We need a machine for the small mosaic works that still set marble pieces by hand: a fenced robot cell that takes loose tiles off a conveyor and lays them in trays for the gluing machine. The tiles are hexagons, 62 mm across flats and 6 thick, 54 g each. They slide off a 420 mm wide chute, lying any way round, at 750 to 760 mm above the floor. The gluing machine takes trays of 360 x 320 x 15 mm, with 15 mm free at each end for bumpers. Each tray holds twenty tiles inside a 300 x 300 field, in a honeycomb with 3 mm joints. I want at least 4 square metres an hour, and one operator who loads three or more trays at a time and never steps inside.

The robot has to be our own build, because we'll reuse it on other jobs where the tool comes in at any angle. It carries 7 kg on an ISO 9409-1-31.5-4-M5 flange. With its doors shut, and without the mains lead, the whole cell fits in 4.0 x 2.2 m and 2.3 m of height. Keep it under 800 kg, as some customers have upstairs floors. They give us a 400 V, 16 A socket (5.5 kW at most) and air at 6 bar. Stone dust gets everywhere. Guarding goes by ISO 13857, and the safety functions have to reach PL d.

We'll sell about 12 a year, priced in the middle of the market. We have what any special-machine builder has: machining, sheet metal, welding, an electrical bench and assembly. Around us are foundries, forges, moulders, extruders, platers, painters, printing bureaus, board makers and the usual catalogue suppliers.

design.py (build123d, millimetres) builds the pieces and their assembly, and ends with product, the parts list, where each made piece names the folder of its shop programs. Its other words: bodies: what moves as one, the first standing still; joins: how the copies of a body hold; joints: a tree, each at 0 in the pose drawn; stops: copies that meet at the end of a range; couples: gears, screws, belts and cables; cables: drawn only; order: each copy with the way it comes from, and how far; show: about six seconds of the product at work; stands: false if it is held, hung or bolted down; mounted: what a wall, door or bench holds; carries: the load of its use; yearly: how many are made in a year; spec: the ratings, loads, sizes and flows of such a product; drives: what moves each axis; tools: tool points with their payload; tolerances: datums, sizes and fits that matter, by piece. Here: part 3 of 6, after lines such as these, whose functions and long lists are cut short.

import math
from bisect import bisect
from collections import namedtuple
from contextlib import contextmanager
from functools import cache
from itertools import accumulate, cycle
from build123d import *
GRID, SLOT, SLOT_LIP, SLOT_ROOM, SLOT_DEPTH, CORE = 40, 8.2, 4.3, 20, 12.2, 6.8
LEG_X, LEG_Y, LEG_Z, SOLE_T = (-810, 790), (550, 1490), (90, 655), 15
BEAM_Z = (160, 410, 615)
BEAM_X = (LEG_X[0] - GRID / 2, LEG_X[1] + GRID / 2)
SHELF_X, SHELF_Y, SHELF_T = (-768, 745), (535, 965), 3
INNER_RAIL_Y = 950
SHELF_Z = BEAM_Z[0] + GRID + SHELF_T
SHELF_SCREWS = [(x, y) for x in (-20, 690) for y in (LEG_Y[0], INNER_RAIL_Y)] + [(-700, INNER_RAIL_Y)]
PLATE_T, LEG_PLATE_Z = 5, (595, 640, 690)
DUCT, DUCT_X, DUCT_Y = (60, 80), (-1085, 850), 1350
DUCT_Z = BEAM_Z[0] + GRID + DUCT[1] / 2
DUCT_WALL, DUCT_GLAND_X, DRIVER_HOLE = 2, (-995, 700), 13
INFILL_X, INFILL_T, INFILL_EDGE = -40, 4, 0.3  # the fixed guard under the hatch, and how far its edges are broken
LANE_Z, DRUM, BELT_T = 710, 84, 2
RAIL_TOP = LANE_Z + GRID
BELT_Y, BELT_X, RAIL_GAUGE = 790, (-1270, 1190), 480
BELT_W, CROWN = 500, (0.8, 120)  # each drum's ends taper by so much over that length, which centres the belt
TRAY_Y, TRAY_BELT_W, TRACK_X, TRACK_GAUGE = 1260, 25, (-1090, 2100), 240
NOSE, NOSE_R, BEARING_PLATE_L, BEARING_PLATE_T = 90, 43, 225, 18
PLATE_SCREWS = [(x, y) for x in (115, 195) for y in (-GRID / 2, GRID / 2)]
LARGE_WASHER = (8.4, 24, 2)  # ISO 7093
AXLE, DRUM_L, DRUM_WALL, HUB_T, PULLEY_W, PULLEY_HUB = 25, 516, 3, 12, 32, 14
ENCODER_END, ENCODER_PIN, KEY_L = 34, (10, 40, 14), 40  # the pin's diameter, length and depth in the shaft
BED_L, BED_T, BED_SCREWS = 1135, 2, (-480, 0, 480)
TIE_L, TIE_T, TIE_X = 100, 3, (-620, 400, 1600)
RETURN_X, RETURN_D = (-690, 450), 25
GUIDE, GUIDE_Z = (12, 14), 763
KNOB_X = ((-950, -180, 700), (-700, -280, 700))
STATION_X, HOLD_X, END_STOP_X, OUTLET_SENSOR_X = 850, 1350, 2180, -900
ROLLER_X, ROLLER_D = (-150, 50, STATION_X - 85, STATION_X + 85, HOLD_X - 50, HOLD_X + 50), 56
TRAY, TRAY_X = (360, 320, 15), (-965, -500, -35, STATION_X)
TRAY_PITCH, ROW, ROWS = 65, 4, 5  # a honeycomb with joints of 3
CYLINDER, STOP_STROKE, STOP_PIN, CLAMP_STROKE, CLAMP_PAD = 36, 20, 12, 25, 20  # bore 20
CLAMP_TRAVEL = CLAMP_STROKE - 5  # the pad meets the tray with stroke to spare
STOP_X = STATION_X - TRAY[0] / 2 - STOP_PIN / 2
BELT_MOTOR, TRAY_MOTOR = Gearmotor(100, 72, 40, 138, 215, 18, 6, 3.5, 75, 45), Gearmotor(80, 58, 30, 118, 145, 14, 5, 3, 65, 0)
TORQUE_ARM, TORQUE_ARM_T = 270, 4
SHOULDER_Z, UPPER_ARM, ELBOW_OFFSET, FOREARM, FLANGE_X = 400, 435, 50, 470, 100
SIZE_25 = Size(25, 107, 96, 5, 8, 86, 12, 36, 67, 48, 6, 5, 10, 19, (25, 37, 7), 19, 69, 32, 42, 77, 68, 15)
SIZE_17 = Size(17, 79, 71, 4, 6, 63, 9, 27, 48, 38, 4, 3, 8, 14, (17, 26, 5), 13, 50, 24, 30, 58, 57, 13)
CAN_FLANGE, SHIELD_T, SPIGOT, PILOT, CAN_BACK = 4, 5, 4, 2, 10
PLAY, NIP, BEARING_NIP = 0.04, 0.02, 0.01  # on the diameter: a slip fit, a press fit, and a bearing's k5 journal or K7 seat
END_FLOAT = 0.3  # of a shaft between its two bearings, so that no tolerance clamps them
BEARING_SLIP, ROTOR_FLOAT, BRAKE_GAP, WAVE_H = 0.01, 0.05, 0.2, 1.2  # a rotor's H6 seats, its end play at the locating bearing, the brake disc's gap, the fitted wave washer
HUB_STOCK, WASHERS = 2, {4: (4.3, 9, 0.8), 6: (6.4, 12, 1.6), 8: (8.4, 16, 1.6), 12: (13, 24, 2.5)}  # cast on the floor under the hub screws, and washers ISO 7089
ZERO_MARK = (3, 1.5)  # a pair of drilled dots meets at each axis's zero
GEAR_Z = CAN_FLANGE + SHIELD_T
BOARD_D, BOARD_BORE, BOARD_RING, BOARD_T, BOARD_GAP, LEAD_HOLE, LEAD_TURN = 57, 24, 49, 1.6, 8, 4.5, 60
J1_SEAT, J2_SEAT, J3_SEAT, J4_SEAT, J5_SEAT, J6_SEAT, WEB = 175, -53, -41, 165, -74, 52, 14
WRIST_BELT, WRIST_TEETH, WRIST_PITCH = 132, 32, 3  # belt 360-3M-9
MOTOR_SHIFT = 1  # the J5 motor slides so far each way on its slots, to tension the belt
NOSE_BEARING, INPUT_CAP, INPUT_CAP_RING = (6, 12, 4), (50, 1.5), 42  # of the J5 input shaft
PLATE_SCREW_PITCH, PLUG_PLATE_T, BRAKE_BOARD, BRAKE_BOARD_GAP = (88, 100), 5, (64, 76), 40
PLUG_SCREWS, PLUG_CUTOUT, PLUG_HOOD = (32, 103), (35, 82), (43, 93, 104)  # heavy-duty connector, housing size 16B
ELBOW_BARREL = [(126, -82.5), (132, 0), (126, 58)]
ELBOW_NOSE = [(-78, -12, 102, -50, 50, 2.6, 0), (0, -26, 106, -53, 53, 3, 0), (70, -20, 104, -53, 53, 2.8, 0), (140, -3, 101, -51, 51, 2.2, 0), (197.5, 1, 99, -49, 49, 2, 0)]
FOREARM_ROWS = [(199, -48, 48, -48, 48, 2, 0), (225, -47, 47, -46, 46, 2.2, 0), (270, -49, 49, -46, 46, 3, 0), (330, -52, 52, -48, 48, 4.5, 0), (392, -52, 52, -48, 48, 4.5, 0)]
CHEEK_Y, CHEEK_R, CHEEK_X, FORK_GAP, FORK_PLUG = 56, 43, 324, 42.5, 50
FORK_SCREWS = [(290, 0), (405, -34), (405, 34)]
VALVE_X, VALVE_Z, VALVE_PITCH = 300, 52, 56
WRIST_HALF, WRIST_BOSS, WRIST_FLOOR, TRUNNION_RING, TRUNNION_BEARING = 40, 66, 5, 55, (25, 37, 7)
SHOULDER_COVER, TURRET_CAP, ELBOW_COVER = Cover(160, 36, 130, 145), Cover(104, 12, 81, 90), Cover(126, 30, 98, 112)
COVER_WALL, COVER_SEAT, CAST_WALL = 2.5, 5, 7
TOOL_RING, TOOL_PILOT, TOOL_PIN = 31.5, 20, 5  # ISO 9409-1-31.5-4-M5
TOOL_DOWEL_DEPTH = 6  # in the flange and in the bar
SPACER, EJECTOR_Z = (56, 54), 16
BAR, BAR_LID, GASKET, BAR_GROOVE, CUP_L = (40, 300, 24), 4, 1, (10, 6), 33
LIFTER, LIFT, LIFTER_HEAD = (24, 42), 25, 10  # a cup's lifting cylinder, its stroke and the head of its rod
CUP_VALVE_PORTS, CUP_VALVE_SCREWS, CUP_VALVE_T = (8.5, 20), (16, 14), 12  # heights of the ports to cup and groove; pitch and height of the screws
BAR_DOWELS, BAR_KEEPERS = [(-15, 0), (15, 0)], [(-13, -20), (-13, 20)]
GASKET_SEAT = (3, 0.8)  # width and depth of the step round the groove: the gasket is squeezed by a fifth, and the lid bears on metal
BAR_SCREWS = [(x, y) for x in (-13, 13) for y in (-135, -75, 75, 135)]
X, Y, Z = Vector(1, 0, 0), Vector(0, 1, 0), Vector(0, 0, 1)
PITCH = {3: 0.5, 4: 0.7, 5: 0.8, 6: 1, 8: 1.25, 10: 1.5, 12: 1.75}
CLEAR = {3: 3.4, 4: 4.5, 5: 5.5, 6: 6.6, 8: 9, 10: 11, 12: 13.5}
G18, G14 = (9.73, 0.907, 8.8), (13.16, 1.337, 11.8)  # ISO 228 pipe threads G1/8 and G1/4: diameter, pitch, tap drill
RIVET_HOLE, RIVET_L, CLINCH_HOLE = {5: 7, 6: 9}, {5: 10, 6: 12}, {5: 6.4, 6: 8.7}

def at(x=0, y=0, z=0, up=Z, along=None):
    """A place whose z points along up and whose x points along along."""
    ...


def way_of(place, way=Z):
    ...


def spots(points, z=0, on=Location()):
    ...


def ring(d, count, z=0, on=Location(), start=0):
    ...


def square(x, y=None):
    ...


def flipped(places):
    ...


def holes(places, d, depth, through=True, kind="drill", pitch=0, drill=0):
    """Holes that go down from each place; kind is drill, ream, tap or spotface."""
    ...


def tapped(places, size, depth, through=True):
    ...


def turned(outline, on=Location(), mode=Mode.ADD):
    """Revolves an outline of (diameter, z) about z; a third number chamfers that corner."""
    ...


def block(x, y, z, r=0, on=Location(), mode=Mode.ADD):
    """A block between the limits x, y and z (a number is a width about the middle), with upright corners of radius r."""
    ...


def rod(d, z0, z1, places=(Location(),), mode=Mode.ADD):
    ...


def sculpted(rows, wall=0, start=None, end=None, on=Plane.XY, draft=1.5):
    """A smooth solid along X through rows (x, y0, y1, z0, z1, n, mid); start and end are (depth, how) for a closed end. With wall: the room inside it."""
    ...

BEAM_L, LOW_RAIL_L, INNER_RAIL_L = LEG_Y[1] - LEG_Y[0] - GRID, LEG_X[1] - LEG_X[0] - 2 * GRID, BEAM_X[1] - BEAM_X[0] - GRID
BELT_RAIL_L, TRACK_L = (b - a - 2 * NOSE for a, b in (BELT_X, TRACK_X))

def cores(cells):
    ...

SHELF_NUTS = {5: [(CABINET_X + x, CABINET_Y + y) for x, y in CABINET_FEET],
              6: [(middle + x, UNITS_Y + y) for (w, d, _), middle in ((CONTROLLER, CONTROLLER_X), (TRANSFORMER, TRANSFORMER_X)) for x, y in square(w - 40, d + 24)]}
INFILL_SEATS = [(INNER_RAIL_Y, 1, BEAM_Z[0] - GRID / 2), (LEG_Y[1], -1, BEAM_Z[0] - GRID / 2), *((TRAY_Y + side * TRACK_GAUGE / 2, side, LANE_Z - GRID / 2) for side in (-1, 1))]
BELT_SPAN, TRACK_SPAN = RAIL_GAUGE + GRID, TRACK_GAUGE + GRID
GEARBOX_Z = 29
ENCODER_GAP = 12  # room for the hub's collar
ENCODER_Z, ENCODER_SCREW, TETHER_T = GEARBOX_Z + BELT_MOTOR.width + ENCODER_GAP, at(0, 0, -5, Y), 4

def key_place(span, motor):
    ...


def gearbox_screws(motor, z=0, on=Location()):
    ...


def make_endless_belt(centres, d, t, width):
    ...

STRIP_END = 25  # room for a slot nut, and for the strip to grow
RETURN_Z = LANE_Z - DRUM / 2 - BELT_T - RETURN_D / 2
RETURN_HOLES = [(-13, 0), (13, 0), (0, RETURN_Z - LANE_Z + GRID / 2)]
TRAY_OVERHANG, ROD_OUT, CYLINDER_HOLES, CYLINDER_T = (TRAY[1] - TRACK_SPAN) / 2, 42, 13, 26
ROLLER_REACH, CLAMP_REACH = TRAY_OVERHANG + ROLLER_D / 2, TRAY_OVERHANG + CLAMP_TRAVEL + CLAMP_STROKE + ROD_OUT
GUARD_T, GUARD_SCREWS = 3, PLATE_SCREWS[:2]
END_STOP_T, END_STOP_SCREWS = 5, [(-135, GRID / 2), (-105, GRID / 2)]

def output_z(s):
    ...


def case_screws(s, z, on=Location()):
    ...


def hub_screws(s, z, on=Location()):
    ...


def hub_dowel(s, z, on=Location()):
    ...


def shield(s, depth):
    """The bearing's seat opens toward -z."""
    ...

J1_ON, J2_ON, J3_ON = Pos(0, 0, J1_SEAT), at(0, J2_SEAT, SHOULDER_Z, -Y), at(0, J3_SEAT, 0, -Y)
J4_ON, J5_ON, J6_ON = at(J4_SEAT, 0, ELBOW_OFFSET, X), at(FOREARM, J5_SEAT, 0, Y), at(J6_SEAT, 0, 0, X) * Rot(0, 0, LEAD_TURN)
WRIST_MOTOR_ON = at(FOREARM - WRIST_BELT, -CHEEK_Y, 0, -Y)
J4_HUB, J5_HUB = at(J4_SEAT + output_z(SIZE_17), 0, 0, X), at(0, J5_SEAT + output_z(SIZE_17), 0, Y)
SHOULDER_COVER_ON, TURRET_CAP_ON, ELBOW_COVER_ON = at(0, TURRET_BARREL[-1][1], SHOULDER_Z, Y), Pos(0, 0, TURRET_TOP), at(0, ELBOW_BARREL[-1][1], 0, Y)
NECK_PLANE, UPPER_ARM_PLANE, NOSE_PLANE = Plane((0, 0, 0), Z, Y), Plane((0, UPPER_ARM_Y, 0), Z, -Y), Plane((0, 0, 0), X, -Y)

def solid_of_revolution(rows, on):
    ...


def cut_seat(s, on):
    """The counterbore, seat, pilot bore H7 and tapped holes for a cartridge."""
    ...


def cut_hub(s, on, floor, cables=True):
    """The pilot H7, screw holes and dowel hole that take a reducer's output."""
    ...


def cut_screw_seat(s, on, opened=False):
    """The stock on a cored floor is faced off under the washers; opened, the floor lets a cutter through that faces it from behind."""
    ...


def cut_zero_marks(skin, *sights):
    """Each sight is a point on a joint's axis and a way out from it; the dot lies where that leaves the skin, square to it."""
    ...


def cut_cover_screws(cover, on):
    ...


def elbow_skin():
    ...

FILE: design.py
@cache
def elbow_room():
    with BuildPart() as room:
        add(sculpted(ELBOW_NOSE, CAST_WALL - 1, start=(62, "dome"), on=NOSE_PLANE))
        block(200, 200, (-WEB, 100), on=J4_ON, mode=Mode.SUBTRACT)
        rod(ELBOW_BARREL[0][0], -WEB, 80, [J3_ON], Mode.SUBTRACT)
        solid_of_revolution([(108, J3_SEAT + WEB), (118, J3_SEAT + WEB + 5), (118, 28), (ELBOW_COVER.opening, 44), (ELBOW_COVER.opening, ELBOW_BARREL[-1][1])], at(up=Y))
    return room.part


def make_elbow():
    with BuildPart() as elbow:
        add(elbow_skin())
        add(elbow_room(), mode=Mode.SUBTRACT)
        cut_seat(SIZE_25, J3_ON)
        cut_seat(SIZE_17, J4_ON)
        cut_cover_screws(ELBOW_COVER, ELBOW_COVER_ON)
        cut_zero_marks(elbow_skin(), ((0, ELBOW_BARREL[0][1] + 5, 0), -X), ((ELBOW_NOSE[-1][0] - 5, 0, ELBOW_OFFSET), Y))
    return elbow.part


CHEEKS = (at(0, -CHEEK_Y, 0, -Y), at(0, CHEEK_Y, 0, Y))
VALVE_ON = Pos(VALVE_X, 0, VALVE_Z)


def cheek_outline(inset=0):
    with BuildSketch() as outline:
        with Locations(((CHEEK_X + FOREARM) / 2, 0)):
            SlotCenterToCenter(FOREARM - CHEEK_X, 2 * (CHEEK_R - inset))
    return outline.sketch


@cache
def forearm_skin():
    lean = CHEEK_R * math.tan(math.radians(1.5))
    with BuildPart() as skin:
        extrude(CHEEKS[0] * cheek_outline(), -2 * CHEEK_Y)
        with BuildSketch(Plane.YZ.offset(FOREARM_ROWS[-1][0] - 20)):
            Polygon((FORK_GAP, 0), (FORK_GAP + lean, CHEEK_R + 1), (-FORK_GAP - lean, CHEEK_R + 1), (-FORK_GAP, 0), (-FORK_GAP - lean, -CHEEK_R - 1), (FORK_GAP + lean, -CHEEK_R - 1), align=None)
        extrude(amount=200, mode=Mode.SUBTRACT)
        add(sculpted(FOREARM_ROWS, end=(18, "dome")))
        with BuildSketch(Plane.XY.offset(VALVE_Z - 14)):
            with Locations((VALVE_X, 0)):
                RectangleRounded(VALVE_PITCH + 24, 44, 10)
        extrude(amount=14, taper=8)
    return skin.part


@cache
def forearm_room():
    with BuildPart() as room:
        add(sculpted(FOREARM_ROWS, CAST_WALL))
        block((J4_HUB.position.X + SIZE_17.floor + HUB_STOCK, FOREARM - WRIST_BELT + 34), 2 * (CHEEK_Y - 13), 200, mode=Mode.INTERSECT)
        rod(FORK_PLUG, CHEEK_X, FOREARM_ROWS[-1][0] + 4, [at(up=X)])
        rod(SIZE_17.can, -20, 0, [CHEEKS[1] * Pos(FOREARM - WRIST_BELT, 0)])
    return room.part


def make_forearm():
    s = SIZE_17
    with BuildPart() as forearm:
        add(forearm_skin())
        add(forearm_room(), mode=Mode.SUBTRACT)
        cut_hub(s, J4_HUB, s.floor, cables=False)
        cut_screw_seat(s, J4_HUB, opened=True)
        cut_zero_marks(forearm_skin(), ((FOREARM_ROWS[0][0] + 5, 0, 0), Y), ((FOREARM, FORK_GAP + 6, 0), Z))
        for on, d in ((WRIST_MOTOR_ON, s.can + 2 * MOTOR_SHIFT), *((cheek * Pos(FOREARM, 0), s.body) for cheek in CHEEKS)):
            turned([(0, -22), (d, -22), (d, -0.5), (d + 1, 0), (0, 0)], on, Mode.SUBTRACT)
            tapped(case_screws(s, 0, on), s.screw, 9, through=False)
        tapped([place for cheek in CHEEKS for place in spots(FORK_SCREWS, 0, cheek)], 4, 8, through=False)
        tapped(spots([(-VALVE_PITCH / 2, 0), (VALVE_PITCH / 2, 0)], 0, VALVE_ON), 5, 14)
    return forearm.part


TRUNNION_ON = at(0, WRIST_HALF, 0, Y)


@cache
def wrist_skin():
    with BuildPart() as skin:
        with BuildSketch():
            with BuildLine():
                Polyline((-46, 0), (J6_SEAT, 0), (J6_SEAT, WRIST_HALF), (40, WRIST_HALF), (33, 37), (-14, 37))
                RadiusArc((-14, 37), (-46, 5), -32)
                Line((-46, 5), (-46, 0))
            make_face()
        revolve(axis=Axis.X)
        rod(WRIST_BOSS, -WRIST_HALF, WRIST_HALF, [at(up=Y)])
    return skin.part


@cache
def wrist_room():
    with BuildPart() as room:
        solid_of_revolution([(20, -39), (48, -30), (62, -14), (62, 30), (50, 36)], at(up=X))
    return room.part


def make_wrist():
    s = SIZE_17
    with BuildPart() as wrist:
        add(wrist_skin())
        add(wrist_room(), mode=Mode.SUBTRACT)
        turned([(0, -24), (s.can, -24), (s.can, -0.5), (s.can + 1, 0), (0, 0)], J6_ON, Mode.SUBTRACT)
        tapped(case_screws(s, 0, J6_ON), s.screw, 8, through=False)
        rod(s.hub, WRIST_FLOOR, WRIST_HALF - J5_HUB.position.Y, [J5_HUB], Mode.SUBTRACT)
        cut_hub(s, J5_HUB, WRIST_FLOOR, cables=False)
        tapped(ring(TRUNNION_RING, 4, 0, TRUNNION_ON, 45), 3, 7, through=False)
        cut_zero_marks(wrist_skin(), ((0, WRIST_HALF - 5, 0), Z), ((J6_SEAT - 5, 0, 0), Z))
    return wrist.part


TRUNNION_SEAT = CHEEK_Y - WRIST_HALF


def make_trunnion(stock=0):
    d, shoulder = TRUNNION_BEARING[0] + BEARING_NIP + stock, TRUNNION_SEAT - TRUNNION_BEARING[2] - END_FLOAT
    with BuildPart() as trunnion:
        turned([(18, -3, 1.5), (SIZE_17.hub - PLAY, -3, 0.5), (SIZE_17.hub - PLAY, 0), (62, 0), (62, 4, 0.5), (28, 4), (28, shoulder), (d, shoulder), (d, TRUNNION_SEAT + 1, 0.5 + stock / 2), (18, TRUNNION_SEAT + 1, 1)])
        holes(ring(TRUNNION_RING, 4, 4, start=45), CLEAR[3], 4)
    return trunnion.part


def make_bearing_carrier():
    s, seat, width = SIZE_17, TRUNNION_BEARING[1] - BEARING_NIP, TRUNNION_BEARING[2]
    with BuildPart() as carrier:
        turned([(seat, -width, 0.4), (s.body - PLAY, -width, 0.5), (s.body - PLAY, 0), (s.flange, 0), (s.flange, 4, 0.5), (seat - 4, 4, 0.5), (seat - 4, 0), (seat, 0)])
        holes(case_screws(s, 4), CLEAR[s.screw], 4)
    return carrier.part


BELT_PLANE = -7  # the wrist belt's middle, behind the J5 reducer's shield


NOSE_BEARING_Z = GEAR_Z + SIZE_17.cup + 1


def make_input_shaft(stock=0):
    """It runs in two bearings, one each side of the wave generator; the one on its nose slides in the bore of the reducer's output."""
    d, collar, edge, nose = SIZE_17.bearing[0] + BEARING_NIP + stock, SIZE_17.bearing[0] + 2.5, 0.5 + stock / 2, GEAR_Z + SIZE_17.cup - 1
    pin, tip = NOSE_BEARING[0] + BEARING_NIP / 2 + stock, NOSE_BEARING_Z + NOSE_BEARING[2] + 0.5
    with BuildPart() as shaft:
        turned([(0, BELT_PLANE - 5), (d, BELT_PLANE - 5, edge), (d, -1.5), (collar, -1.5), (collar, 0), (d, 0), (d, nose, edge), (7.5, nose), (7.5, NOSE_BEARING_Z), (pin, NOSE_BEARING_Z), (pin, tip, edge - 0.1), (0, tip)])
    return shaft.part


def input_cap_screws(z, on=Location()):
    return flipped(ring(INPUT_CAP_RING, 4, z, on))


def make_input_shield():
    s = SIZE_17
    with BuildPart() as part:
        shield(s, s.bearing[2] + ROTOR_FLOAT)
        holes(case_screws(s, GEAR_Z), CLEAR[s.screw], SHIELD_T)
        tapped(input_cap_screws(0), 3, GEAR_Z + PILOT)
    return part.part


def make_input_cap():
    """Shuts the input bearing's outer ring in."""
    d, t = INPUT_CAP
    with BuildPart() as cap:
        turned([(SIZE_17.bearing[1] - 4, 0), (d, 0), (d, t), (SIZE_17.bearing[1] - 4, t)])
        rod(CLEAR[3], 0, t, ring(INPUT_CAP_RING, 4), Mode.SUBTRACT)
    return cap.part


PULLEY_SCREWS = {"Motor pulley": at(0, 0, -9, X), "Wrist pulley": at(up=X)}


def make_timing_pulley(hub):
    """Only the one with a hub has flanges, so that the belt slides on and off the other."""
    d = WRIST_TEETH * WRIST_PITCH / math.pi - 0.76
    with BuildPart() as pulley:
        with BuildSketch():
            Circle(d / 2)
            with PolarLocations(d / 2 - 0.3, WRIST_TEETH):
                Circle(0.9, mode=Mode.SUBTRACT)
        extrude(amount=5, both=True)
        if hub:
            for z in (-5.5, 5):
                rod(d + 4, z, z + 0.5)
            rod(29, -5.5 - hub, -5.5)
        rod(SIZE_17.bearing[0] + PLAY, -20, 20, mode=Mode.SUBTRACT)
        rod(4, 0, d, [PULLEY_SCREWS["Motor pulley" if hub else "Wrist pulley"]], Mode.SUBTRACT)
    return pulley.part


def make_wrist_belt():
    return make_endless_belt(WRIST_BELT, WRIST_TEETH * WRIST_PITCH / math.pi - 0.76, 1.2, 9)


def shell_cover(outline, depth, round_off, screws):
    """A printed cap over the outline, with a pillar and a counterbore for each screw."""
    with BuildPart() as outer:
        extrude(outline(0), depth)
        fillet(outer.edges().group_by(Axis.Z)[-1], round_off)
    with BuildPart() as room:
        extrude(outline(COVER_WALL), depth - COVER_WALL)
        fillet(room.edges().group_by(Axis.Z)[-1], round_off - COVER_WALL)
        rod(12, 0, depth, screws, Mode.SUBTRACT)
    with BuildPart() as cover:
        add(outer.part)
        add(room.part, mode=Mode.SUBTRACT)
        rod(CLEAR[4], 0, COVER_SEAT, screws, Mode.SUBTRACT)
        rod(8, COVER_SEAT, depth, screws, Mode.SUBTRACT)
    return cover.part


def make_cover(cover):
    return shell_cover(lambda inset: Face(Wire.make_circle(cover.d / 2 - inset)), cover.depth, 0.7 * cover.depth, ring(cover.ring, 4, start=45))


DRESS_EYE = 14  # from the elbow cover's crown to the middle of its eye


def make_elbow_cover():
    """The tool's hose and cable slide through its eye."""
    eye = at(0, 0, ELBOW_COVER.depth + DRESS_EYE, X)
    with BuildPart() as cover:
        add(make_cover(ELBOW_COVER))
        block(12, 24, (ELBOW_COVER.depth - 1, ELBOW_COVER.depth + 6))
        turned([(0, -6), (32, -6, 1), (32, 6, 1), (0, 6)], eye)
        turned([(0, -6), (25, -6), (22, -3), (22, 3), (25, 6), (0, 6)], eye, Mode.SUBTRACT)
    return cover.part


def make_fork_cover(depth):
    return shell_cover(cheek_outline, depth, 12, spots(FORK_SCREWS))


def make_fork_plug():
    with BuildPart() as plug:
        turned([(0, 0), (FORK_PLUG + 2, 0, 1.5), (FORK_PLUG + 2, 12), (FORK_PLUG - 6, 14), (0, 14)])
    return plug.part


def make_connector_plate():
    with BuildPart() as plate:
        block(PLATE_SCREW_PITCH[0] + 14, PLATE_SCREW_PITCH[1] + 14, (0, PLUG_PLATE_T), 5)
        block(*PLUG_CUTOUT, (0, PLUG_PLATE_T), 3, mode=Mode.SUBTRACT)
        rod(CLEAR[4], 0, PLUG_PLATE_T, spots(square(*PLATE_SCREW_PITCH)), Mode.SUBTRACT)
        tapped(spots(square(*PLUG_SCREWS), PLUG_PLATE_T), 4, PLUG_PLATE_T)
        tapped(spots(square(BRAKE_BOARD[0] - 9, BRAKE_BOARD[1] - 9), PLUG_PLATE_T), 3, PLUG_PLATE_T)
    return plate.part


def make_arm_connector():
    """A bulkhead housing with its hood latched on; the insert's back stands through the plate."""
    w, length, high = PLUG_HOOD
    with BuildPart() as plug:
        block(w, PLUG_SCREWS[1] + 10, (0, 4), 4)
        block(w, length, (4, high), 6)
        block(PLUG_CUTOUT[0] - 1, PLUG_CUTOUT[1] - 4, (-10, 0), 3)
        turned([(0, high), (36, high), (34, high + 24, 2), (0, high + 24)])
        rod(CLEAR[4], 0, 4, spots(square(*PLUG_SCREWS)), Mode.SUBTRACT)
    return plug.part


def make_brake_board():
    with BuildPart() as board:
        block(*BRAKE_BOARD, (0, BOARD_T), 3)
        rod(3.2, 0, BOARD_T, spots(square(BRAKE_BOARD[0] - 9, BRAKE_BOARD[1] - 9)), Mode.SUBTRACT)
    return board.part


def make_valve_block():
    """The ejector's supply and blow-off valves on one manifold, with a gauge and the socket for the tool's cable."""
    with BuildPart() as valves:
        block(VALVE_PITCH + 16, 34, (0, 6), 3)
        block(42, 120, (6, 32), 3)
        for y in (-42, -12):
            block(34, (y - 11, y + 11), (32, 78), 3)
        turned([(0, 32), (18, 32), (18, 44), (42, 44), (42, 72, 3), (0, 72)], Pos(0, 34))
        rod(12, 0, 12, [at(21, y, 19, X) for y in (-42, -12, 34)] + [at(-21, 34, 19, -X)])
        rod(CLEAR[5], 0, 6, spots([(-VALVE_PITCH / 2, 0), (VALVE_PITCH / 2, 0)]), Mode.SUBTRACT)
    return valves.part


# ---------------------------------------------------------------- flange and suction bar; z points away from the wrist
FLANGE_T = FLANGE_X - J6_SEAT - output_z(SIZE_17)
CUPS = [(0, (k - (ROW - 1) / 2) * TRAY_PITCH) for k in range(ROW)]

CUP_VALVES = [at(BAR[0] / 2, y, 0, X, Y) for _, y in CUPS]
BAR_ON = Pos(0, 0, SPACER[1] + BAR_LID + BAR[2]) * Rot(180, 0, 0) * Rot(0, 0, 90)
EJECTOR_ON = at(0, SPACER[0] / 2, EJECTOR_Z, Y)


def tool_screws(z, on=Location()):
    return ring(TOOL_RING, 4, z, on, 45)


def cup_valve_screws(z, on=Location()):
    return spots([(side * CUP_VALVE_SCREWS[0] / 2, CUP_VALVE_SCREWS[1]) for side in (-1, 1)], z, on)


def make_tool_flange():
    s = SIZE_17
    with BuildPart() as part:
        turned([(12, 0), (s.hub, 0), (s.hub, -PILOT, 0.4), (54, -PILOT, 0.5), (54, FLANGE_T, 0.8), (TOOL_PILOT, FLANGE_T, 0.5), (TOOL_PILOT, FLANGE_T - 4), (12, FLANGE_T - 4)])
        holes(hub_screws(s, FLANGE_T), CLEAR[s.hub_screw], FLANGE_T)
        holes(hub_screws(s, FLANGE_T), 7.5, 5, False, "spotface")
        holes([hub_dowel(s, FLANGE_T)], s.dowel, FLANGE_T, kind="ream")
        holes([Pos(TOOL_RING / 2, 0, FLANGE_T)], TOOL_PIN, TOOL_DOWEL_DEPTH, False, "ream")
        tapped(tool_screws(FLANGE_T), 5, FLANGE_T)
        holes([at(0, 27, FLANGE_T / 2, Y)], *ZERO_MARK, through=False)
    return part.part


def make_tool_spacer():
    d, length = SPACER
    with BuildPart() as spacer:
        turned([(0, -3), (TOOL_PILOT - PLAY, -3, 0.5), (TOOL_PILOT - PLAY, 0), (d, 0, 1), (d, length, 1), (13, length), (13, length - 1.2), (8, length - 1.2), (8, EJECTOR_Z - 5), (0, EJECTOR_Z - 5)])
        holes(tool_screws(length) + flipped(tool_screws(0)), CLEAR[5], length / 2)
        holes([at(TOOL_RING / 2, 0, 0, -Z)], TOOL_PIN, 7, False, "ream")
        holes(flipped(spots(BAR_DOWELS, BAR[2] + BAR_LID, BAR_ON)), 4, 7, False, "ream")
        tapped(flipped(spots(BAR_KEEPERS, BAR[2] + BAR_LID, BAR_ON)), 4, 9, through=False)
        holes([EJECTOR_ON], 8, d / 2)
        tapped([EJECTOR_ON], G14, 11, through=False)
    return spacer.part


def make_o_ring(bore, cord):
    with BuildPart() as seal:
        Torus((bore + cord) / 2, cord / 2)
    return seal.part


def groove_outline(grow=0):
    with BuildSketch() as outline:
        RectangleRounded(BAR_GROOVE[0] + 2 * grow, 2 * CUPS[-1][1] + 20 + 2 * grow, 4.5 + grow)
    return outline.sketch


def make_bar_lid():
    with BuildPart() as lid:
        block(*BAR[:2], (0, BAR_LID), 4)
        for d, places in ((CLEAR[5], tool_screws(0)), (CLEAR[4], spots(BAR_SCREWS + BAR_DOWELS + BAR_KEEPERS)), (8, [Pos()])):
            rod(d, 0, BAR_LID, places, Mode.SUBTRACT)
    return lid.part


def make_bar_gasket():
    with BuildPart() as gasket:
        extrude(groove_outline(GASKET_SEAT[0] - 0.2), GASKET)
        extrude(groove_outline(0.2), GASKET, mode=Mode.SUBTRACT)
    return gasket.part


def make_suction_bar():
    """The groove on top brings the vacuum to a valve for each cup; two cross holes lead from the groove to the valve, and from there to the cup's lifter."""
    with BuildPart() as bar:
        block(*BAR[:2], (0, BAR[2]), 4)
        for grow, depth in ((0, BAR_GROOVE[1]), GASKET_SEAT):
            extrude(Pos(0, 0, BAR[2]) * groove_outline(grow), -depth, mode=Mode.SUBTRACT)
        holes(tool_screws(BAR[2]), CLEAR[5], BAR[2])
        tapped(spots(BAR_SCREWS, BAR[2]), 4, 10, through=False)
        holes(spots(BAR_KEEPERS, BAR[2]), CLEAR[4], BAR[2])
        holes(spots(BAR_DOWELS, BAR[2]), 4, TOOL_DOWEL_DEPTH, False, "ream")
        tapped(flipped(spots(CUPS)), G18, 8, through=False)
        for valve in CUP_VALVES:
            holes(spots([(0, z) for z in CUP_VALVE_PORTS], 0, valve), 3, (BAR[0] - G18[2]) / 2 + 0.5)
            tapped(cup_valve_screws(0, valve), 3, 6, through=False)
    return bar.part


def make_cup_valve():
    """Its sealed face lies on z = 0, with y up the bar's side."""
    with BuildPart() as valve:
        block(CUP_VALVE_SCREWS[0] + 7, (3, BAR[2]), (0, CUP_VALVE_T), 1)
        block(10, (3, BAR[2]), (CUP_VALVE_T, 40), 1)
        rod(CLEAR[3], 0, CUP_VALVE_T, cup_valve_screws(0), Mode.SUBTRACT)
        rod(3, 0, 6, spots([(0, z) for z in CUP_VALVE_PORTS]), Mode.SUBTRACT)
    return valve.part


def make_lifter_case():
    """Its stud points to -z. The square hole keeps the rod from turning."""
    d, length = LIFTER
    with BuildPart() as case:
        turned([(3, -6), (G18[0], -6, 0.6), (G18[0], 0), (d, 0, 1), (d, length, 1), (0, length), (0, LIFT + 10), (20, LIFT + 10), (20, 4), (3, 4)])
        block(8.1, 8.1, (LIFT, length), mode=Mode.SUBTRACT)
    return case.part


def make_lifter_rod():
    """Vacuum draws it out; as soon as the cup seals on a tile, it draws it back in."""
    end = LIFTER[1] + LIFTER_HEAD
    with BuildPart() as piston:
        rod(19.9, 4, 10)
        block(8, 8, (10, LIFTER[1] + 0.5))
        turned([(0, LIFTER[1] + 0.5), (16, LIFTER[1] + 0.5, 0.5), (16, end, 0.5), (0, end)])
        rod(3, 4, end, mode=Mode.SUBTRACT)
        rod(G18[0], end - 8, end, mode=Mode.SUBTRACT)
    return piston.part


def make_suction_cup():
    with BuildPart() as cup:
        turned([(3, -7), (G18[0], -7, 0.6), (G18[0], 0), (16, 0), (16, 10), (20, 12), (30, 17), (18, 22), (32, CUP_L), (29, CUP_L), (14, 22), (25, 17), (3, 12)])
    return cup.part


def make_ejector():
    """An in-line ejector with its silencer; the third stub is the vacuum switch."""
    with BuildPart() as ejector:
        turned([(6, -9), (G14[0], -9, 0.8), (G14[0], 0), (22, 0), (22, 90), (18, 92), (18, 98), (28, 100), (28, 200, 3), (6, 200)])
        rod(12, 0, 22, [at(0, 0, z, X) for z in (14, 36, 58)])
        rod(6, -9, 200, mode=Mode.SUBTRACT)
    return ejector.part


# ---------------------------------------------------------------- the parts list, and the book of what is fitted where
PIECES, PLACES, BODIES, JOINS, JOINTS, STOPS, COUPLES, DRIVES, CABLES, ORDER = {}, {}, {"frame": []}, [], [], [], [], [], [], []
BENCH = [ORDER]
STEEL, SHEET_STEEL, GALVANISED, STAINLESS = "mild steel S235", "steel DC01", "galvanised steel DX51D", "stainless steel 304"
ALUMINIUM, EXTRUDED, CAST = "aluminium 6061-T6", "aluminium 6063-T6", "aluminium A356"
YELLOW, BLACK, GREY, WHITE = "#f5d31e paint", "#17181a paint", "#c3c7c9 paint", "#eceef0 paint"


def made(material, finish, *names, **more):
    for name in names:
        PIECES[name] = {"folder": name.lower().replace(" ", "_"), "material": material, "finish": finish, **more}


def bought(name, sold_as, finish=None, grams=None, material=None, **more):
    PIECES[name] = {k: v for k, v in {"bought": sold_as, "finish": finish, "grams": grams, "material": material, **more}.items() if v}


def thread(d, pitch, z0, z1, male=False, on=Location()):
    return {"male": male, "d": d, "pitch": pitch, "from": listed((on * Pos(0, 0, z0)).position), "to": listed((on * Pos(0, 0, z1)).position)}


def listed(vector):
    return [round(v, 5) + 0.0 for v in vector]


def copy_of(piece, place, body="frame"):
    PLACES.setdefault(piece, []).append(place)
    name = f"{piece}-{len(PLACES[piece])}"
    BODIES.setdefault(body, []).append(name)
    return name


def put(names, way, travel):
    """One step of the assembly; way is where it comes from."""
    BENCH[-1].append({"put": names, "from": listed(way.normalized()), "travel": travel} if BENCH[-1] else {"put": names})


def then(*moves):
    """Leads the last step's way on, outward, by further straight moves."""
    step = BENCH[-1][-1]
    step["path"] = [listed(Vector(step.pop("from")) * step.pop("travel")), *map(listed, moves)]


def fit(piece, place, way=Z, travel=120, body="frame", **joins):
    """Fits one copy, which comes from way in its own frame; joins say how it is joined, and to which copies."""
    name = copy_of(piece, place, body)
    put([name], way_of(place, way), travel)
    for how, others in joins.items():
        JOINS.extend([name, other, how] for other in ([others] if isinstance(others, str) else others))
    return name


def fit_all(piece, places, way=Z, travel=120, body="frame"):
    names = [copy_of(piece, place, body) for place in places]
    put(names, way_of(places[0], way), travel)
    return names


def fit_unit(place, way, travel, *parts):
    """The parts of one bought unit go in together; each is (piece, body)."""
    names = [copy_of(piece, place, body) for piece, body in parts]
    put(names, way_of(place, way), travel)
    return names


@contextmanager
def group(name, way, travel):
    """What is fitted inside is built on the bench, and goes in as one."""
    steps = []
    BENCH.append(steps)
    yield steps
    BENCH.pop()
    BENCH[-1].append({"group": name, "steps": steps})
    put(["@" + name], way, travel)


def screws(d, length, places, body="frame", button=False):
    """All screws in the arm and the drives, and all set screws, go in with medium thread locker."""
    name = f"{'Button screw' if button else 'Screw'} M{d}x{length}"
    bought(name, f"{'ISO7380' if button else 'ISO4762'} M{d}x{length}")
    return fit_all(name, places, Z, length + 15, body)


def hexagon_screws(d, length, places):
    bought(f"Hexagon screw M{d}x{length}", f"ISO4017 M{d}x{length}")
    fit_all(f"Hexagon screw M{d}x{length}", places, Z, length + 15)


def set_screw(d, length, place, shaft, body):
    """Its tip bears on a shaft of that diameter, on whose axis place lies."""
    bought(f"Set screw M{d}x{length}", f"ISO4026 M{d}x{length}")
    fit(f"Set screw M{d}x{length}", place * Pos(0, 0, shaft / 2 + length), Z, 45, body)


def nuts(d, places, body="frame"):
    bought(f"Nut M{d}", f"ISO4032 M{d}")
    return fit_all(f"Nut M{d}", places, Z, 40, body)


def washers(d, places, body="frame"):
    """Gives the places of the screws on them."""
    bought(f"Washer M{d}", f"ISO7089 M{d}")
    fit_all(f"Washer M{d}", places, Z, 10, body)
    return [place * Pos(0, 0, WASHERS[d][2]) for place in places]


def rivet_nuts(d, places, into, body="frame"):
    bought(f"Rivet nut M{d}", f"knurled rivet nut M{d} with flush head", "zinc steel", {5: 1.5, 6: 3}[d], STEEL, threads=[thread(d, PITCH[d], 0, -RIVET_L[d])])
    JOINS.extend([nut, into, "crimp"] for nut in fit_all(f"Rivet nut M{d}", places, Z, 20, body))


def clinch_nuts(d, places, into):
    bought(f"Clinch nut M{d}", f"CLINCH M{d}")
    JOINS.extend([nut, into, "press"] for nut in fit_all(f"Clinch nut M{d}", places, Z, 10))


def earth_stud(place, onto, body="frame"):
    bought("Earth stud", "weld stud M6 x 16 with toothed washer, ring lugs and two nuts", "zinc steel", 14, STEEL)
    fit("Earth stud", place, Z, 25, body, weld=onto)


def dowel(d, length, place, into, body="frame"):
    bought(f"Dowel {d}x{length}", f"ISO2338 {d}x{length}")
    return fit(f"Dowel {d}x{length}", place, Z, length + 5, body, press=into)


def diamond_pin(d, length, place, into, body="frame", name="Dowel"):
    """It only clocks a piece that a pilot or a round dowel centres; that one lies along the place's y."""
    bought(f"{name} {d}x{length}", f"hardened diamond locating pin {d} x {length}, shank m6", "steel", material="bearing steel 100Cr6")
    return fit(f"{name} {d}x{length}", place, Z, length + 5, body, press=into)


def dowel_pair(d, length, places, into, body="frame"):
    dowel(d, length, places[0], into, body)
    diamond_pin(d, length, places[1], into, body, "Diamond dowel")


def joint(name, on, moves, place, kind="hinge", **more):
    JOINTS.append({"name": name, "type": kind, "on": on, "moves": moves, "at": listed(place.position), "axis": listed(way_of(place)), **more})


# ---------------------------------------------------------------- fitting: frame and conveyors
made(EXTRUDED, "aluminium", "Leg", "Beam", "Low beam", "Low rail", "Inner rail", "Belt rail", "Track", "Bridge leg", "Bridge beam")
made(ALUMINIUM, "aluminium", "Sole plate", "Bearing plate", "Tension block", "Guide holder", "Pulley")
made(STEEL, "zinc steel", "Leg plate", "Lane bracket", "Return bracket", "Roller bracket", "Clamp bracket", "Torque arm", "Track tie", "Duct", "Infill")
made(GALVANISED, "zinc steel", "Shelf")
made(STEEL, "#3a3d44 paint", "Supply duct")
made(STEEL, "steel", "Head shaft", "Tail shaft")
made(STEEL, "zinc steel", "Tray drive shaft", "Tray idler shaft", "Nip guard", "End stop")
made(STEEL, "#c03038 paint", "Drum tube", "Drum hub")
made(STAINLESS, "stainless steel", "Slider bed", "Catch pan")
made("HDPE", "#2f9a78 plastic", "Wear strip")
made(EXTRUDED, BLACK, "Near guide", "Far guide")
made("HDPE", "#f4f4f6 plastic", "Tray")
for d in (4, 6, 8):
    bought(f"Slot nut M{d}", f"slot nut M{d} for slot 8", "zinc steel", 11, STEEL, threads=[thread(d, PITCH[d], -1, -9.5)])
bought("Levelling foot", "levelling foot 80, M12 x 85", "#2c2d30 plastic", 190, STEEL, threads=[thread(12, 1.75, 120, 35, True)])
for part, grams in (("inner", 30), ("outer", 76)):
    bought(f"Drum bearing {part}", "sealed ball bearing 6204-2RS C3, 20 x 47 x 14", "steel", grams, "bearing steel 100Cr6")  # both rings are pressed
bought("Piece belt", "endless conveyor belt, two-ply PVC, 500 x 2", "#5d7178 rubber", 5400, "rubber")
bought("Tray belt", "endless flat belt, polyurethane, 25 x 2", "#3f8f72 rubber", 380, "rubber")
bought("Star knob", "star knob 32 with stud M6 x 20", "black plastic", 18, threads=[thread(6, 1, 0, 20, True)])
bought("Guide pin", "guide rail pin 8 x 38 with stud M6", "stainless steel", 17, STAINLESS, threads=[thread(6, 1, 0, -11, True)])
bought("Return axle", "conveyor roller 25 x 512 with ball bearings", "zinc steel", 330, STEEL, threads=[thread(6, 1, 0, 14), thread(6, 1, BELT_SPAN, BELT_SPAN - 14)])
bought("Return roller", "conveyor roller 25 x 512 with ball bearings", "zinc steel", 450, STEEL)
bought("Roller stud", "guide roller 56 x 22 with ball bearings and stud M8", "zinc steel", 45, STEEL, threads=[thread(8, 1.25, 0, -13, True)])
bought("Side roller", "guide roller 56 x 22 with ball bearings and stud M8", "#e8501e plastic", 75, "TPU")
bought("Large washer M8", "large washer ISO 7093, 8.4 x 24 x 2", "zinc steel", 6, STEEL)
bought("Bridge spacer", "spacer sleeve 9 x 18 x 40", "zinc steel", 60, STEEL)
bought("Duct cap", "ribbed end cap for tube 80 x 60 x 2", "black plastic", 25)
bought("Duct collar", "ribbed edge collar for tube 60 x 40 x 2", "black plastic", 10)
bought("Earth lug", "earthing terminal with toothed face for slot 8", "zinc steel", 12, STEEL)
bought("Arm spacer", "spacer sleeve 9 x 18 x 25", "zinc steel", 37, STEEL)
for use, motor, kw, ratio, finish, grams in (("Belt", BELT_MOTOR, 0.37, 40, "#b9c0c8 paint", 8200), ("Tray", TRAY_MOTOR, 0.18, 30, "#7b7f86 paint", 5100)):
    sold_as = f"three-phase motor 400 V {kw} kW, geared {ratio}:1, hollow shaft {motor.bore}"
    bought(f"{use} key", f"parallel key DIN 6885 A {motor.key} x {motor.key} x {KEY_L}", "steel", 10, "steel C45")
    bought(f"{use} gearmotor", sold_as, finish, grams, threads=[thread(6, 1, 0, 9.5, on=p) for p in gearbox_screws(motor) + flipped(gearbox_screws(motor, motor.width))])
    bought(f"{use} gear output", sold_as, "blackened steel", 450, "steel C45")
bought("Belt encoder", "hollow-shaft encoder 58, 2048 pulses, 24 V", "#2a4f9e paint", 220)
bought("Encoder hub", "hollow-shaft encoder 58, 2048 pulses, 24 V", "steel", 60, threads=[thread(4, 0.7, 10, ENCODER_PIN[0] / 2, on=ENCODER_SCREW)])
for use, stroke in (("Stop", STOP_STROKE), ("Clamp", CLAMP_STROKE)):
    bought(f"{use} cylinder", f"double-acting compact air cylinder 20 x {stroke} with pad and reed switches", "aluminium", 110)
    bought(f"{use} rod", f"double-acting compact air cylinder 20 x {stroke} with pad and reed switches", "steel", 45)
bought("Tray buffer", "push-in rubber buffer 13 x 10 with ribbed stem", "#e6dcb4 rubber", 2, "rubber")
bought("Tile", "marble mosaic tile, hexagon 62", "#f6f2f2 plastic", 54, prop=True)
bought("Sensor", "photoelectric sensor 24 V with bracket", "black plastic", 70)
bought("Light bar", "LED bar light 400, 24 V 18 W", "#45484c paint", 650)
bought("Air unit", "air service unit G1/4 with monitored two-channel dump valve and three solenoid valves 24 V", "#5a5f63 paint", 1500)

SLOT_NUTS = {}  # for each profile, the step that slides its nuts in


def fit_profile(piece, place, length, way=Z, travel=700, ends=(), cells=2):
    """On the bench a profile gets its slot nuts, and at the given ends the screws whose heads slide into the next profile's slot."""
    with group(f"{piece.lower()} {len(PLACES.get(piece, [])) + 1}", way, travel) as steps:
        name = fit(piece, place)
        SLOT_NUTS[name] = steps, {"put": [], "from": listed(way_of(place)), "travel": length + 20}
        for z in ends:
            screws(8, 20, spots(cores(cells), SLOT_LIP, place * at(0, 0, z, Z if z else -Z)), button=True)
    return name


def slot_nuts(profile_name, d, places):
    """Each place lies on the profile's face, with x along the slot."""
    steps, step = SLOT_NUTS[profile_name]
    if not step["put"]:
        steps.insert(1, step)
    step["put"] += [copy_of(f"Slot nut M{d}", place) for place in places]


def slot_screws(profile_name, d, grip, places, button=True):
    """Screws through grip into slot nuts; they stop short of the slot's floor."""
    slot_nuts(profile_name, d, places)
    length = max(n for n in (12, 14, 16, 20, 25, 30, 35, 40, 50, 90) if n <= grip + SLOT_DEPTH - 0.5)
    return screws(d, length, [place * Pos(0, 0, grip) for place in places], button=button)


def spanner_screws(profile_name, grip, places):
    """Hexagon heads on large washers, where the tray conveyor leaves no room for a key."""
    slot_nuts(profile_name, 8, places)
    fit_all("Large washer M8", [place * Pos(0, 0, grip) for place in places], Z, 10)
    hexagon_screws(8, 30, [place * Pos(0, 0, grip + LARGE_WASHER[2]) for place in places])


def fit_frame():
    legs = {}
    for x, turn in zip(LEG_X, (90, -90)):
        for y in LEG_Y:
            place = Pos(x, y, LEG_Z[0]) * Rot(0, 0, turn)
            with group(f"leg with foot {len(legs) + 1}", Z, 700):
                legs[x, y] = fit_profile("Leg", place, LEG_Z[1] - LEG_Z[0])
                sole = place * Rot(180, 0, 0)
                fit("Sole plate", sole)
                screws(8, 20, spots(cores(2), SOLE_T - 9, sole))
                with group(f"foot {len(legs)}", -Z, 80):
                    fit("Levelling foot", Pos(x, y))
                    nuts(12, [Pos(x, y, LEG_Z[0] - SOLE_T - 10.8)])
    across = lambda x, z: at(x, LEG_Y[0] + GRID / 2, z, Y, -X)
    with group("low frame", Z, 700):
        inner = fit_profile("Inner rail", at(BEAM_X[0] + GRID / 2, INNER_RAIL_Y, BEAM_Z[0], X), INNER_RAIL_L, ends=(0, INNER_RAIL_L))
        low = [fit_profile("Low beam", across(x, BEAM_Z[0]), BEAM_L, Y, 1000, (0, BEAM_L)) for x in BEAM_X]
    rails = [fit_profile("Low rail", at(LEG_X[0] + GRID, y, BEAM_Z[0], X), LOW_RAIL_L, ends=(0, LOW_RAIL_L)) for y in LEG_Y]
    fit_infill_brackets((inner, rails[1]), INFILL_SEATS[:2])
    with group("shelf", Z, 600):
        shelf = fit("Shelf", Pos(0, 0, SHELF_Z - SHELF_T))
        for d, points in SHELF_NUTS.items():
            clinch_nuts(d, flipped(spots(points, SHELF_Z - SHELF_T)), shelf)
    for rail, y in ((rails[0], LEG_Y[0]), (inner, INNER_RAIL_Y)):
        slot_screws(rail, 6, SHELF_T, spots([p for p in SHELF_SCREWS if p[1] == y], SHELF_Z - SHELF_T))
    fit("Earth lug", EARTH_LUG_ON, Z, 40)
    slot_screws(inner, 6, 2, [EARTH_LUG_ON])
    with group("duct", Z, 600):
        duct = fit("Duct", at(DUCT_X[0], DUCT_Y, DUCT_Z, X))
        for x, end, out in zip(DUCT_GLAND_X, DUCT_X, (-X, X)):
            gland = at(x, DUCT_Y + DUCT[0] / 2, DUCT_Z, Y)
            fit("Cable gland", gland, Z, 30)
            fit("Ring nut M20", gland * Pos(0, 0, -DUCT_WALL) * Rot(180, 0, 0), Z, 15)
            then(200 * out)
            fit("Duct cap", at(end, DUCT_Y, DUCT_Z, out), Z, 30, press=duct)
    for beam, x in zip(low, BEAM_X):
        slot_screws(beam, 6, DUCT_WALL, [at(x, DUCT_Y, BEAM_Z[0] + GRID, Z, Y)])
        then(500 * Z)
    beams = [[fit_profile("Beam", across(x, z), BEAM_L, ends=(0, BEAM_L)) for x in BEAM_X] for z in BEAM_Z[1:]]
    return legs, beams[-1]


def on_rail(x, y, side, z=LANE_Z, along=X):
    """A place on the side of the rail at y."""
    return at(x, y + side * GRID / 2, z, side * Y, along)


def fit_bearing_plate(rail, place, body, shaft, spanner=False):
    with group(f"bearing plate {len(PLACES.get('Bearing plate', [])) + 1}", way_of(place), 150):
        plate = fit("Bearing plate", place)
        inner, outer = fit_unit(place, -Z, 30, ("Drum bearing inner", body), ("Drum bearing outer", "frame"))
    JOINS.extend([[outer, plate, "press"], [inner, shaft, "press"]])
    if spanner:
        spanner_screws(rail, BEARING_PLATE_T, spots(PLATE_SCREWS, 0, place))
    else:
        slot_screws(rail, 8, BEARING_PLATE_T - 9, spots(PLATE_SCREWS, 0, place), button=False)


def fit_tensioner(rail, place, spanner=False):
    seat = place * Pos(BEARING_PLATE_L + 16, 0)
    fit("Tension block", seat)
    if spanner:
        spanner_screws(rail, 19, spots(cores(2), 0, seat))
    else:
        slot_screws(rail, 8, 19, spots(cores(2), 0, seat))
    screws(8, 35, [place * at(BEARING_PLATE_L + 35, 0, 9, X)])


def fit_gearmotor(lane, motor, rail, place, body):
    """The hollow shaft slides over the key, and the torque arm keeps the case from turning."""
    seat, face = place * Pos(TORQUE_ARM, GRID / 2), place * Pos(0, 0, GEARBOX_Z)
    fit("Arm spacer", seat)
    with group(f"{lane.lower()} drive", way_of(place), 200):
        unit = fit_unit(face, Z, 100, (f"{lane} gearmotor", "frame"), (f"{lane} gear output", body))
        fit("Torque arm", face * Pos(0, 0, -TORQUE_ARM_T), -Z)
        screws(6, 12, flipped(gearbox_screws(motor, -TORQUE_ARM_T, face)), button=True)
    slot_screws(rail, 8, GEARBOX_Z, [seat], button=False)
    return unit


def fit_lane_brackets(rail, y, side):
    for x in BEAM_X:
        fit("Lane bracket", at(x, y + side * GRID / 2, LEG_Z[1], Z, -side * X), -Y, 60)
        slot_screws(rail, 8, PLATE_T, spots(cores(2), 0, on_rail(x, y, side)))


def fit_piece_conveyor():
    ys = (BELT_Y - RAIL_GAUGE / 2, BELT_Y + RAIL_GAUGE / 2)
    bodies, inward, middle = ("tail drum", "head drum"), (X, -X), sum(BELT_X) / 2
    with group("piece conveyor", Z, 600):
        rails = [fit_profile("Belt rail", at(BELT_X[0] + NOSE, ys[0], LANE_Z, X), BELT_RAIL_L)]
        beds = [middle + side * (BED_L + 10) / 2 for side in (-1, 1)]
        sliders = fit_all("Slider bed", [at(x, BELT_Y, LANE_Z + DRUM / 2, -Z) for x in beds], -Z)
        rails.append(fit_profile("Belt rail", at(BELT_X[0] + NOSE, ys[1], LANE_Z, X), BELT_RAIL_L, Y, 100))
        for rail, y, side in zip(rails, ys, (1, -1)):
            slot_screws(rail, 6, BED_T, [on_rail(x + u, y, side, LANE_Z + GRID / 2) for x in beds for u in BED_SCREWS])
        shafts, tubes = [], []
        for x, body, piece, along in zip(BELT_X, bodies, ("Tail shaft", "Head shaft"), inward):
            axle = at(x, BELT_Y + BELT_SPAN / 2, LANE_Z, -Y, along)
            with group(body, -along, 200):
                shafts.append(fit(piece, axle, body=body))
                hubs = [fit("Drum hub", axle * Pos(0, 0, z), way, 150, body, weld=shafts[-1]) for z, way in ((24, -Z), (BELT_SPAN - 24 - HUB_T, Z))]  # TIG
                tubes.append(fit("Drum tube", axle * Pos(0, 0, (BELT_SPAN - DRUM_L) / 2), Z, 700, body, weld=hubs))
            joint(body.replace("head drum", "piece belt"), "frame", body, at(x, BELT_Y, LANE_Z, Y))
        for x, body, shaft, along in zip(BELT_X, bodies, shafts, inward):
            fit_bearing_plate(rails[1], on_rail(x, ys[1], 1, along=along), body, shaft, spanner=x == BELT_X[0])
        belt = fit("Piece belt", at(middle, BELT_Y, LANE_Z, -Y), Z, 700, rests=sliders)  # it slides on the beds, and the drums' crown keeps it in the middle
        for x, body, shaft, along in zip(BELT_X, bodies, shafts, inward):
            fit_bearing_plate(rails[0], on_rail(x, ys[0], -1, along=along), body, shaft)
        COUPLES.append({"follows": "tail drum", "drive": "piece belt", "between": tubes, "belt": belt})
        fit("Belt key", axle * key_place(BELT_SPAN, BELT_MOTOR), Z, 20, bodies[1], press=shafts[1])
        motor = fit_gearmotor("Belt", BELT_MOTOR, rails[0], on_rail(BELT_X[1], ys[0], -1, along=-X), bodies[1])
        DRIVES.append({"joint": "piece belt", "by": motor, "rated": 35, "peak": 60, "speed": 210, "brake": False})
        seat = on_rail(BELT_X[1], ys[0], -1, along=-X) * Pos(0, 0, ENCODER_Z) * Rot(0, 0, -BELT_MOTOR.ring_turn)
        dowel(*ENCODER_PIN[:2], seat * Pos(0, 0, -ENCODER_GAP - ENCODER_PIN[2]), shafts[1], bodies[1])
        fit_unit(seat, Z, 60, ("Belt encoder", "frame"), ("Encoder hub", bodies[1]))
        set_screw(4, 5, seat * ENCODER_SCREW, ENCODER_PIN[0], bodies[1])
        screws(6, 25, [seat * Pos(BELT_MOTOR.ring / 2, 0, TETHER_T)])
        for k, x in enumerate(RETURN_X, 1):
            place = at(x, BELT_Y - BELT_SPAN / 2, RETURN_Z, Y, X)
            fit_unit(place, Y, 100, ("Return axle", "frame"), ("Return roller", f"return roller {k}"))
            joint(f"return roller {k}", "frame", f"return roller {k}", place)
            for rail, y, side in zip(rails, ys, (-1, 1)):
                seat = on_rail(x, y, side, LANE_Z - GRID / 2, -side * X)
                fit("Return bracket", seat)
                slot_screws(rail, 6, 4, spots(RETURN_HOLES[:2], 0, seat))
                screws(6, 14, spots(RETURN_HOLES[2:], 4, seat), button=True)
        for k, (rail, y, side, piece) in enumerate(zip(rails, ys, (-1, 1), ("Near guide", "Far guide"))):
            fit_tensioner(rail, on_rail(BELT_X[0], y, side), spanner=side > 0)
            seats = [on_rail(x, y, side, LANE_Z + GRID / 2, -side * X) for x in KNOB_X[k]]
            fit_all("Guide holder", seats)
            slot_screws(rail, 6, 19, seats)
            edge = BELT_Y + side * BELT_W / 2
            with group(piece.lower(), -side * Y, 80):
                fit(piece, at(BELT_X[0] + NOSE, edge - side * GUIDE[0] / 2, GUIDE_Z, X, side * Y))
                fit_all("Guide pin", [at(x, edge, GUIDE_Z, side * Y) for x in KNOB_X[k]], Z, 20)
            fit_all("Star knob", [Pos(x, y + side * (GRID / 2 + 9.5), GUIDE_Z + 4) for x in KNOB_X[k]], Z, 40)
        fit_lane_brackets(rails[1], ys[1], 1)
    return rails, belt


def fit_cylinder(use, body, place, travel, meets=None):
    """Its rod is out by travel, as far as the copy that it meets; with none to meet it is drawn in. Bore 20 at 6 bar gives 188 N."""
    ends = [-travel, 0] if meets else [0, travel]
    unit = [copy_of(f"{use} cylinder", place), copy_of(f"{use} rod", place * Pos(0, 0, -ends[0]), body)]
    put(unit, way_of(place, Y), 60)
    joint(body, "frame", body, place, "slide", range=ends)
    STOPS.extend([{"joint": body, "at": ends[0], "between": unit}, {"joint": body, "at": ends[1], "between": [meets or unit[0], unit[1]]}])
    DRIVES.append({"joint": body, "by": unit, "rated": 188, "peak": 188, "speed": 100, "brake": False})
    return [place * at(x, -CYLINDER_T / 2, 0, Y, X) for x in (-CYLINDER_HOLES, CYLINDER_HOLES)]


def fit_sensor(profile_name, seat):
    fit("Sensor", seat)
    slot_screws(profile_name, 6, 9, [seat])


def fit_side_bracket(piece, track, x, y, side):
    fit(piece, at(x, y + side * GRID / 2, RAIL_TOP, -Z, side * X), -Y, 60)
    slot_screws(track, 6, 4, [on_rail(x + u, y, side, LANE_Z + GRID / 2) for u in (-13, 13)])


def fit_tray_conveyor():
    ys = (TRAY_Y - TRACK_GAUGE / 2, TRAY_Y + TRACK_GAUGE / 2)
    bodies, inward, tracks = ("tray drive", "tray idler"), (X, -X), []
    with group("tray conveyor", Z, 600):
        for y, side in zip(ys, (1, -1)):
            with group(f"track with strip {len(tracks) + 1}", Y, 100):
                tracks.append(fit_profile("Track", at(TRACK_X[0] + NOSE, y, LANE_Z, X), TRACK_L))
                fit("Wear strip", at(TRACK_X[0] + NOSE + STRIP_END, y, RAIL_TOP, X), Y, 30, snap=tracks[-1])
                ends = [Pos(x, y, RAIL_TOP) for x in (TRACK_X[0] + NOSE + 10, TRACK_X[1] - NOSE - 10)]
                slot_nuts(tracks[-1], 6, ends)  # jacked tight, they keep the strip from walking
                for end in ends:
                    set_screw(6, 10, end * Pos(0, 0, -SLOT_DEPTH), 0, "frame")
                fit_lane_brackets(tracks[-1], y, side)
                if side > 0:
                    stop = at(STOP_X, y + (GRID + CYLINDER_T) / 2, LANE_Z - GRID / 2)
                    slot_screws(tracks[0], 4, CYLINDER_T, fit_cylinder("Stop", "tray stop", stop, STOP_STROKE, "Stop cylinder-1"), button=False)
                else:
                    for x in (STOP_X, OUTLET_SENSOR_X):
                        fit_sensor(tracks[1], on_rail(x, y, side, LANE_Z - GRID / 2))
            if side > 0:
                fit_all("Track tie", [at(x, TRAY_Y, RAIL_TOP, -Z) for x in TIE_X], -Z)
                slot_screws(tracks[0], 6, TIE_T, [on_rail(x + u, y, side, LANE_Z + GRID / 2) for x in TIE_X for u in (-30, 30)])
        slot_screws(tracks[1], 6, TIE_T, [on_rail(x + u, ys[1], -1, LANE_Z + GRID / 2) for x in TIE_X for u in (-30, 30)])
        shafts, pulleys = [], []
        for x, body, piece, along in zip(TRACK_X, bodies, ("Tray drive shaft", "Tray idler shaft"), inward):
            with group(body, -along, 200):
                shafts.append(fit(piece, at(x, TRAY_Y - TRACK_SPAN / 2, LANE_Z, Y, along), body=body))
                for y, side in zip(ys, (1, -1)):
                    place = at(x, y, LANE_Z, side * Y, Z)
                    pulleys.append(fit("Pulley", place, -Z, 160, body))
                    set_screw(6, 10, place * at(0, 0, (PULLEY_W + PULLEY_HUB) / 2, X), AXLE, body)
            joint(body.replace("tray drive", "tray belts"), "frame", body, at(x, TRAY_Y, LANE_Z, Y))
        belts = []
        for track, y, side in zip(tracks, ys, (-1, 1)):
            belts.append(fit("Tray belt", at(sum(TRACK_X) / 2, y, LANE_Z, side * Y), Z, 160))
            for x, body, shaft, along in zip(TRACK_X, bodies, shafts, inward):
                fit_bearing_plate(track, on_rail(x, y, side, along=along), body, shaft)
            fit_tensioner(track, on_rail(TRACK_X[1], y, side, along=-X))
            inside = on_rail(TRACK_X[0], y, -side)
            fit("Nip guard", inside, Z, 40)
            then(45 * X, 120 * Z)
            slot_screws(track, 6, GUARD_T, spots(GUARD_SCREWS, 0, inside))
            fit("End stop", at(TRACK_X[1], y - side * GRID / 2 + END_STOP_T * (side < 0), LANE_Z, -Y), Y)
            slot_screws(track, 6, END_STOP_T, [on_rail(TRACK_X[1] + u, y, -side, LANE_Z + v) for u, v in END_STOP_SCREWS])
        COUPLES.append({"follows": "tray idler", "drive": "tray belts", "between": [pulleys[2], pulleys[0]], "belt": belts[0]})
        fit("Tray key", PLACES["Tray drive shaft"][0] * key_place(TRACK_SPAN, TRAY_MOTOR), Z, 20, bodies[0], press=shafts[0])
        motor = fit_gearmotor("Tray", TRAY_MOTOR, tracks[1], on_rail(TRACK_X[0], ys[1], 1), bodies[0])
        DRIVES.append({"joint": "tray belts", "by": motor, "rated": 18, "peak": 30, "speed": 280, "brake": False})
        for k, x in enumerate(ROLLER_X, 1):
            fit_side_bracket("Roller bracket", tracks[0], x, ys[0], -1)
            place = Pos(x, ys[0] - GRID / 2 - ROLLER_REACH, RAIL_TOP)
            fit_unit(place, Z, 40, ("Roller stud", "frame"), ("Side roller", f"side roller {k}"))
            nuts(8, flipped([place * Pos(0, 0, -4)]))
            joint(f"side roller {k}", "frame", f"side roller {k}", place)
        for body, x, travel, meets in (("tray clamp", STATION_X, CLAMP_TRAVEL, f"Tray-{len(TRAY_X)}"), ("tray hold", HOLD_X, CLAMP_STROKE, None)):
            fit_side_bracket("Clamp bracket", tracks[1], x, ys[1], 1)
            clamp = at(x, ys[1] + GRID / 2 + CLAMP_REACH, RAIL_TOP + CYLINDER_T / 2, -Y)
            screws(4, 30, [p * Pos(0, 0, CYLINDER_T) for p in fit_cylinder("Clamp", body, clamp, travel, meets)])
        fit_infill_brackets(tracks, INFILL_SEATS[2:])
    return tracks, belts


INFILL_ON = at(INFILL_X, up=X)
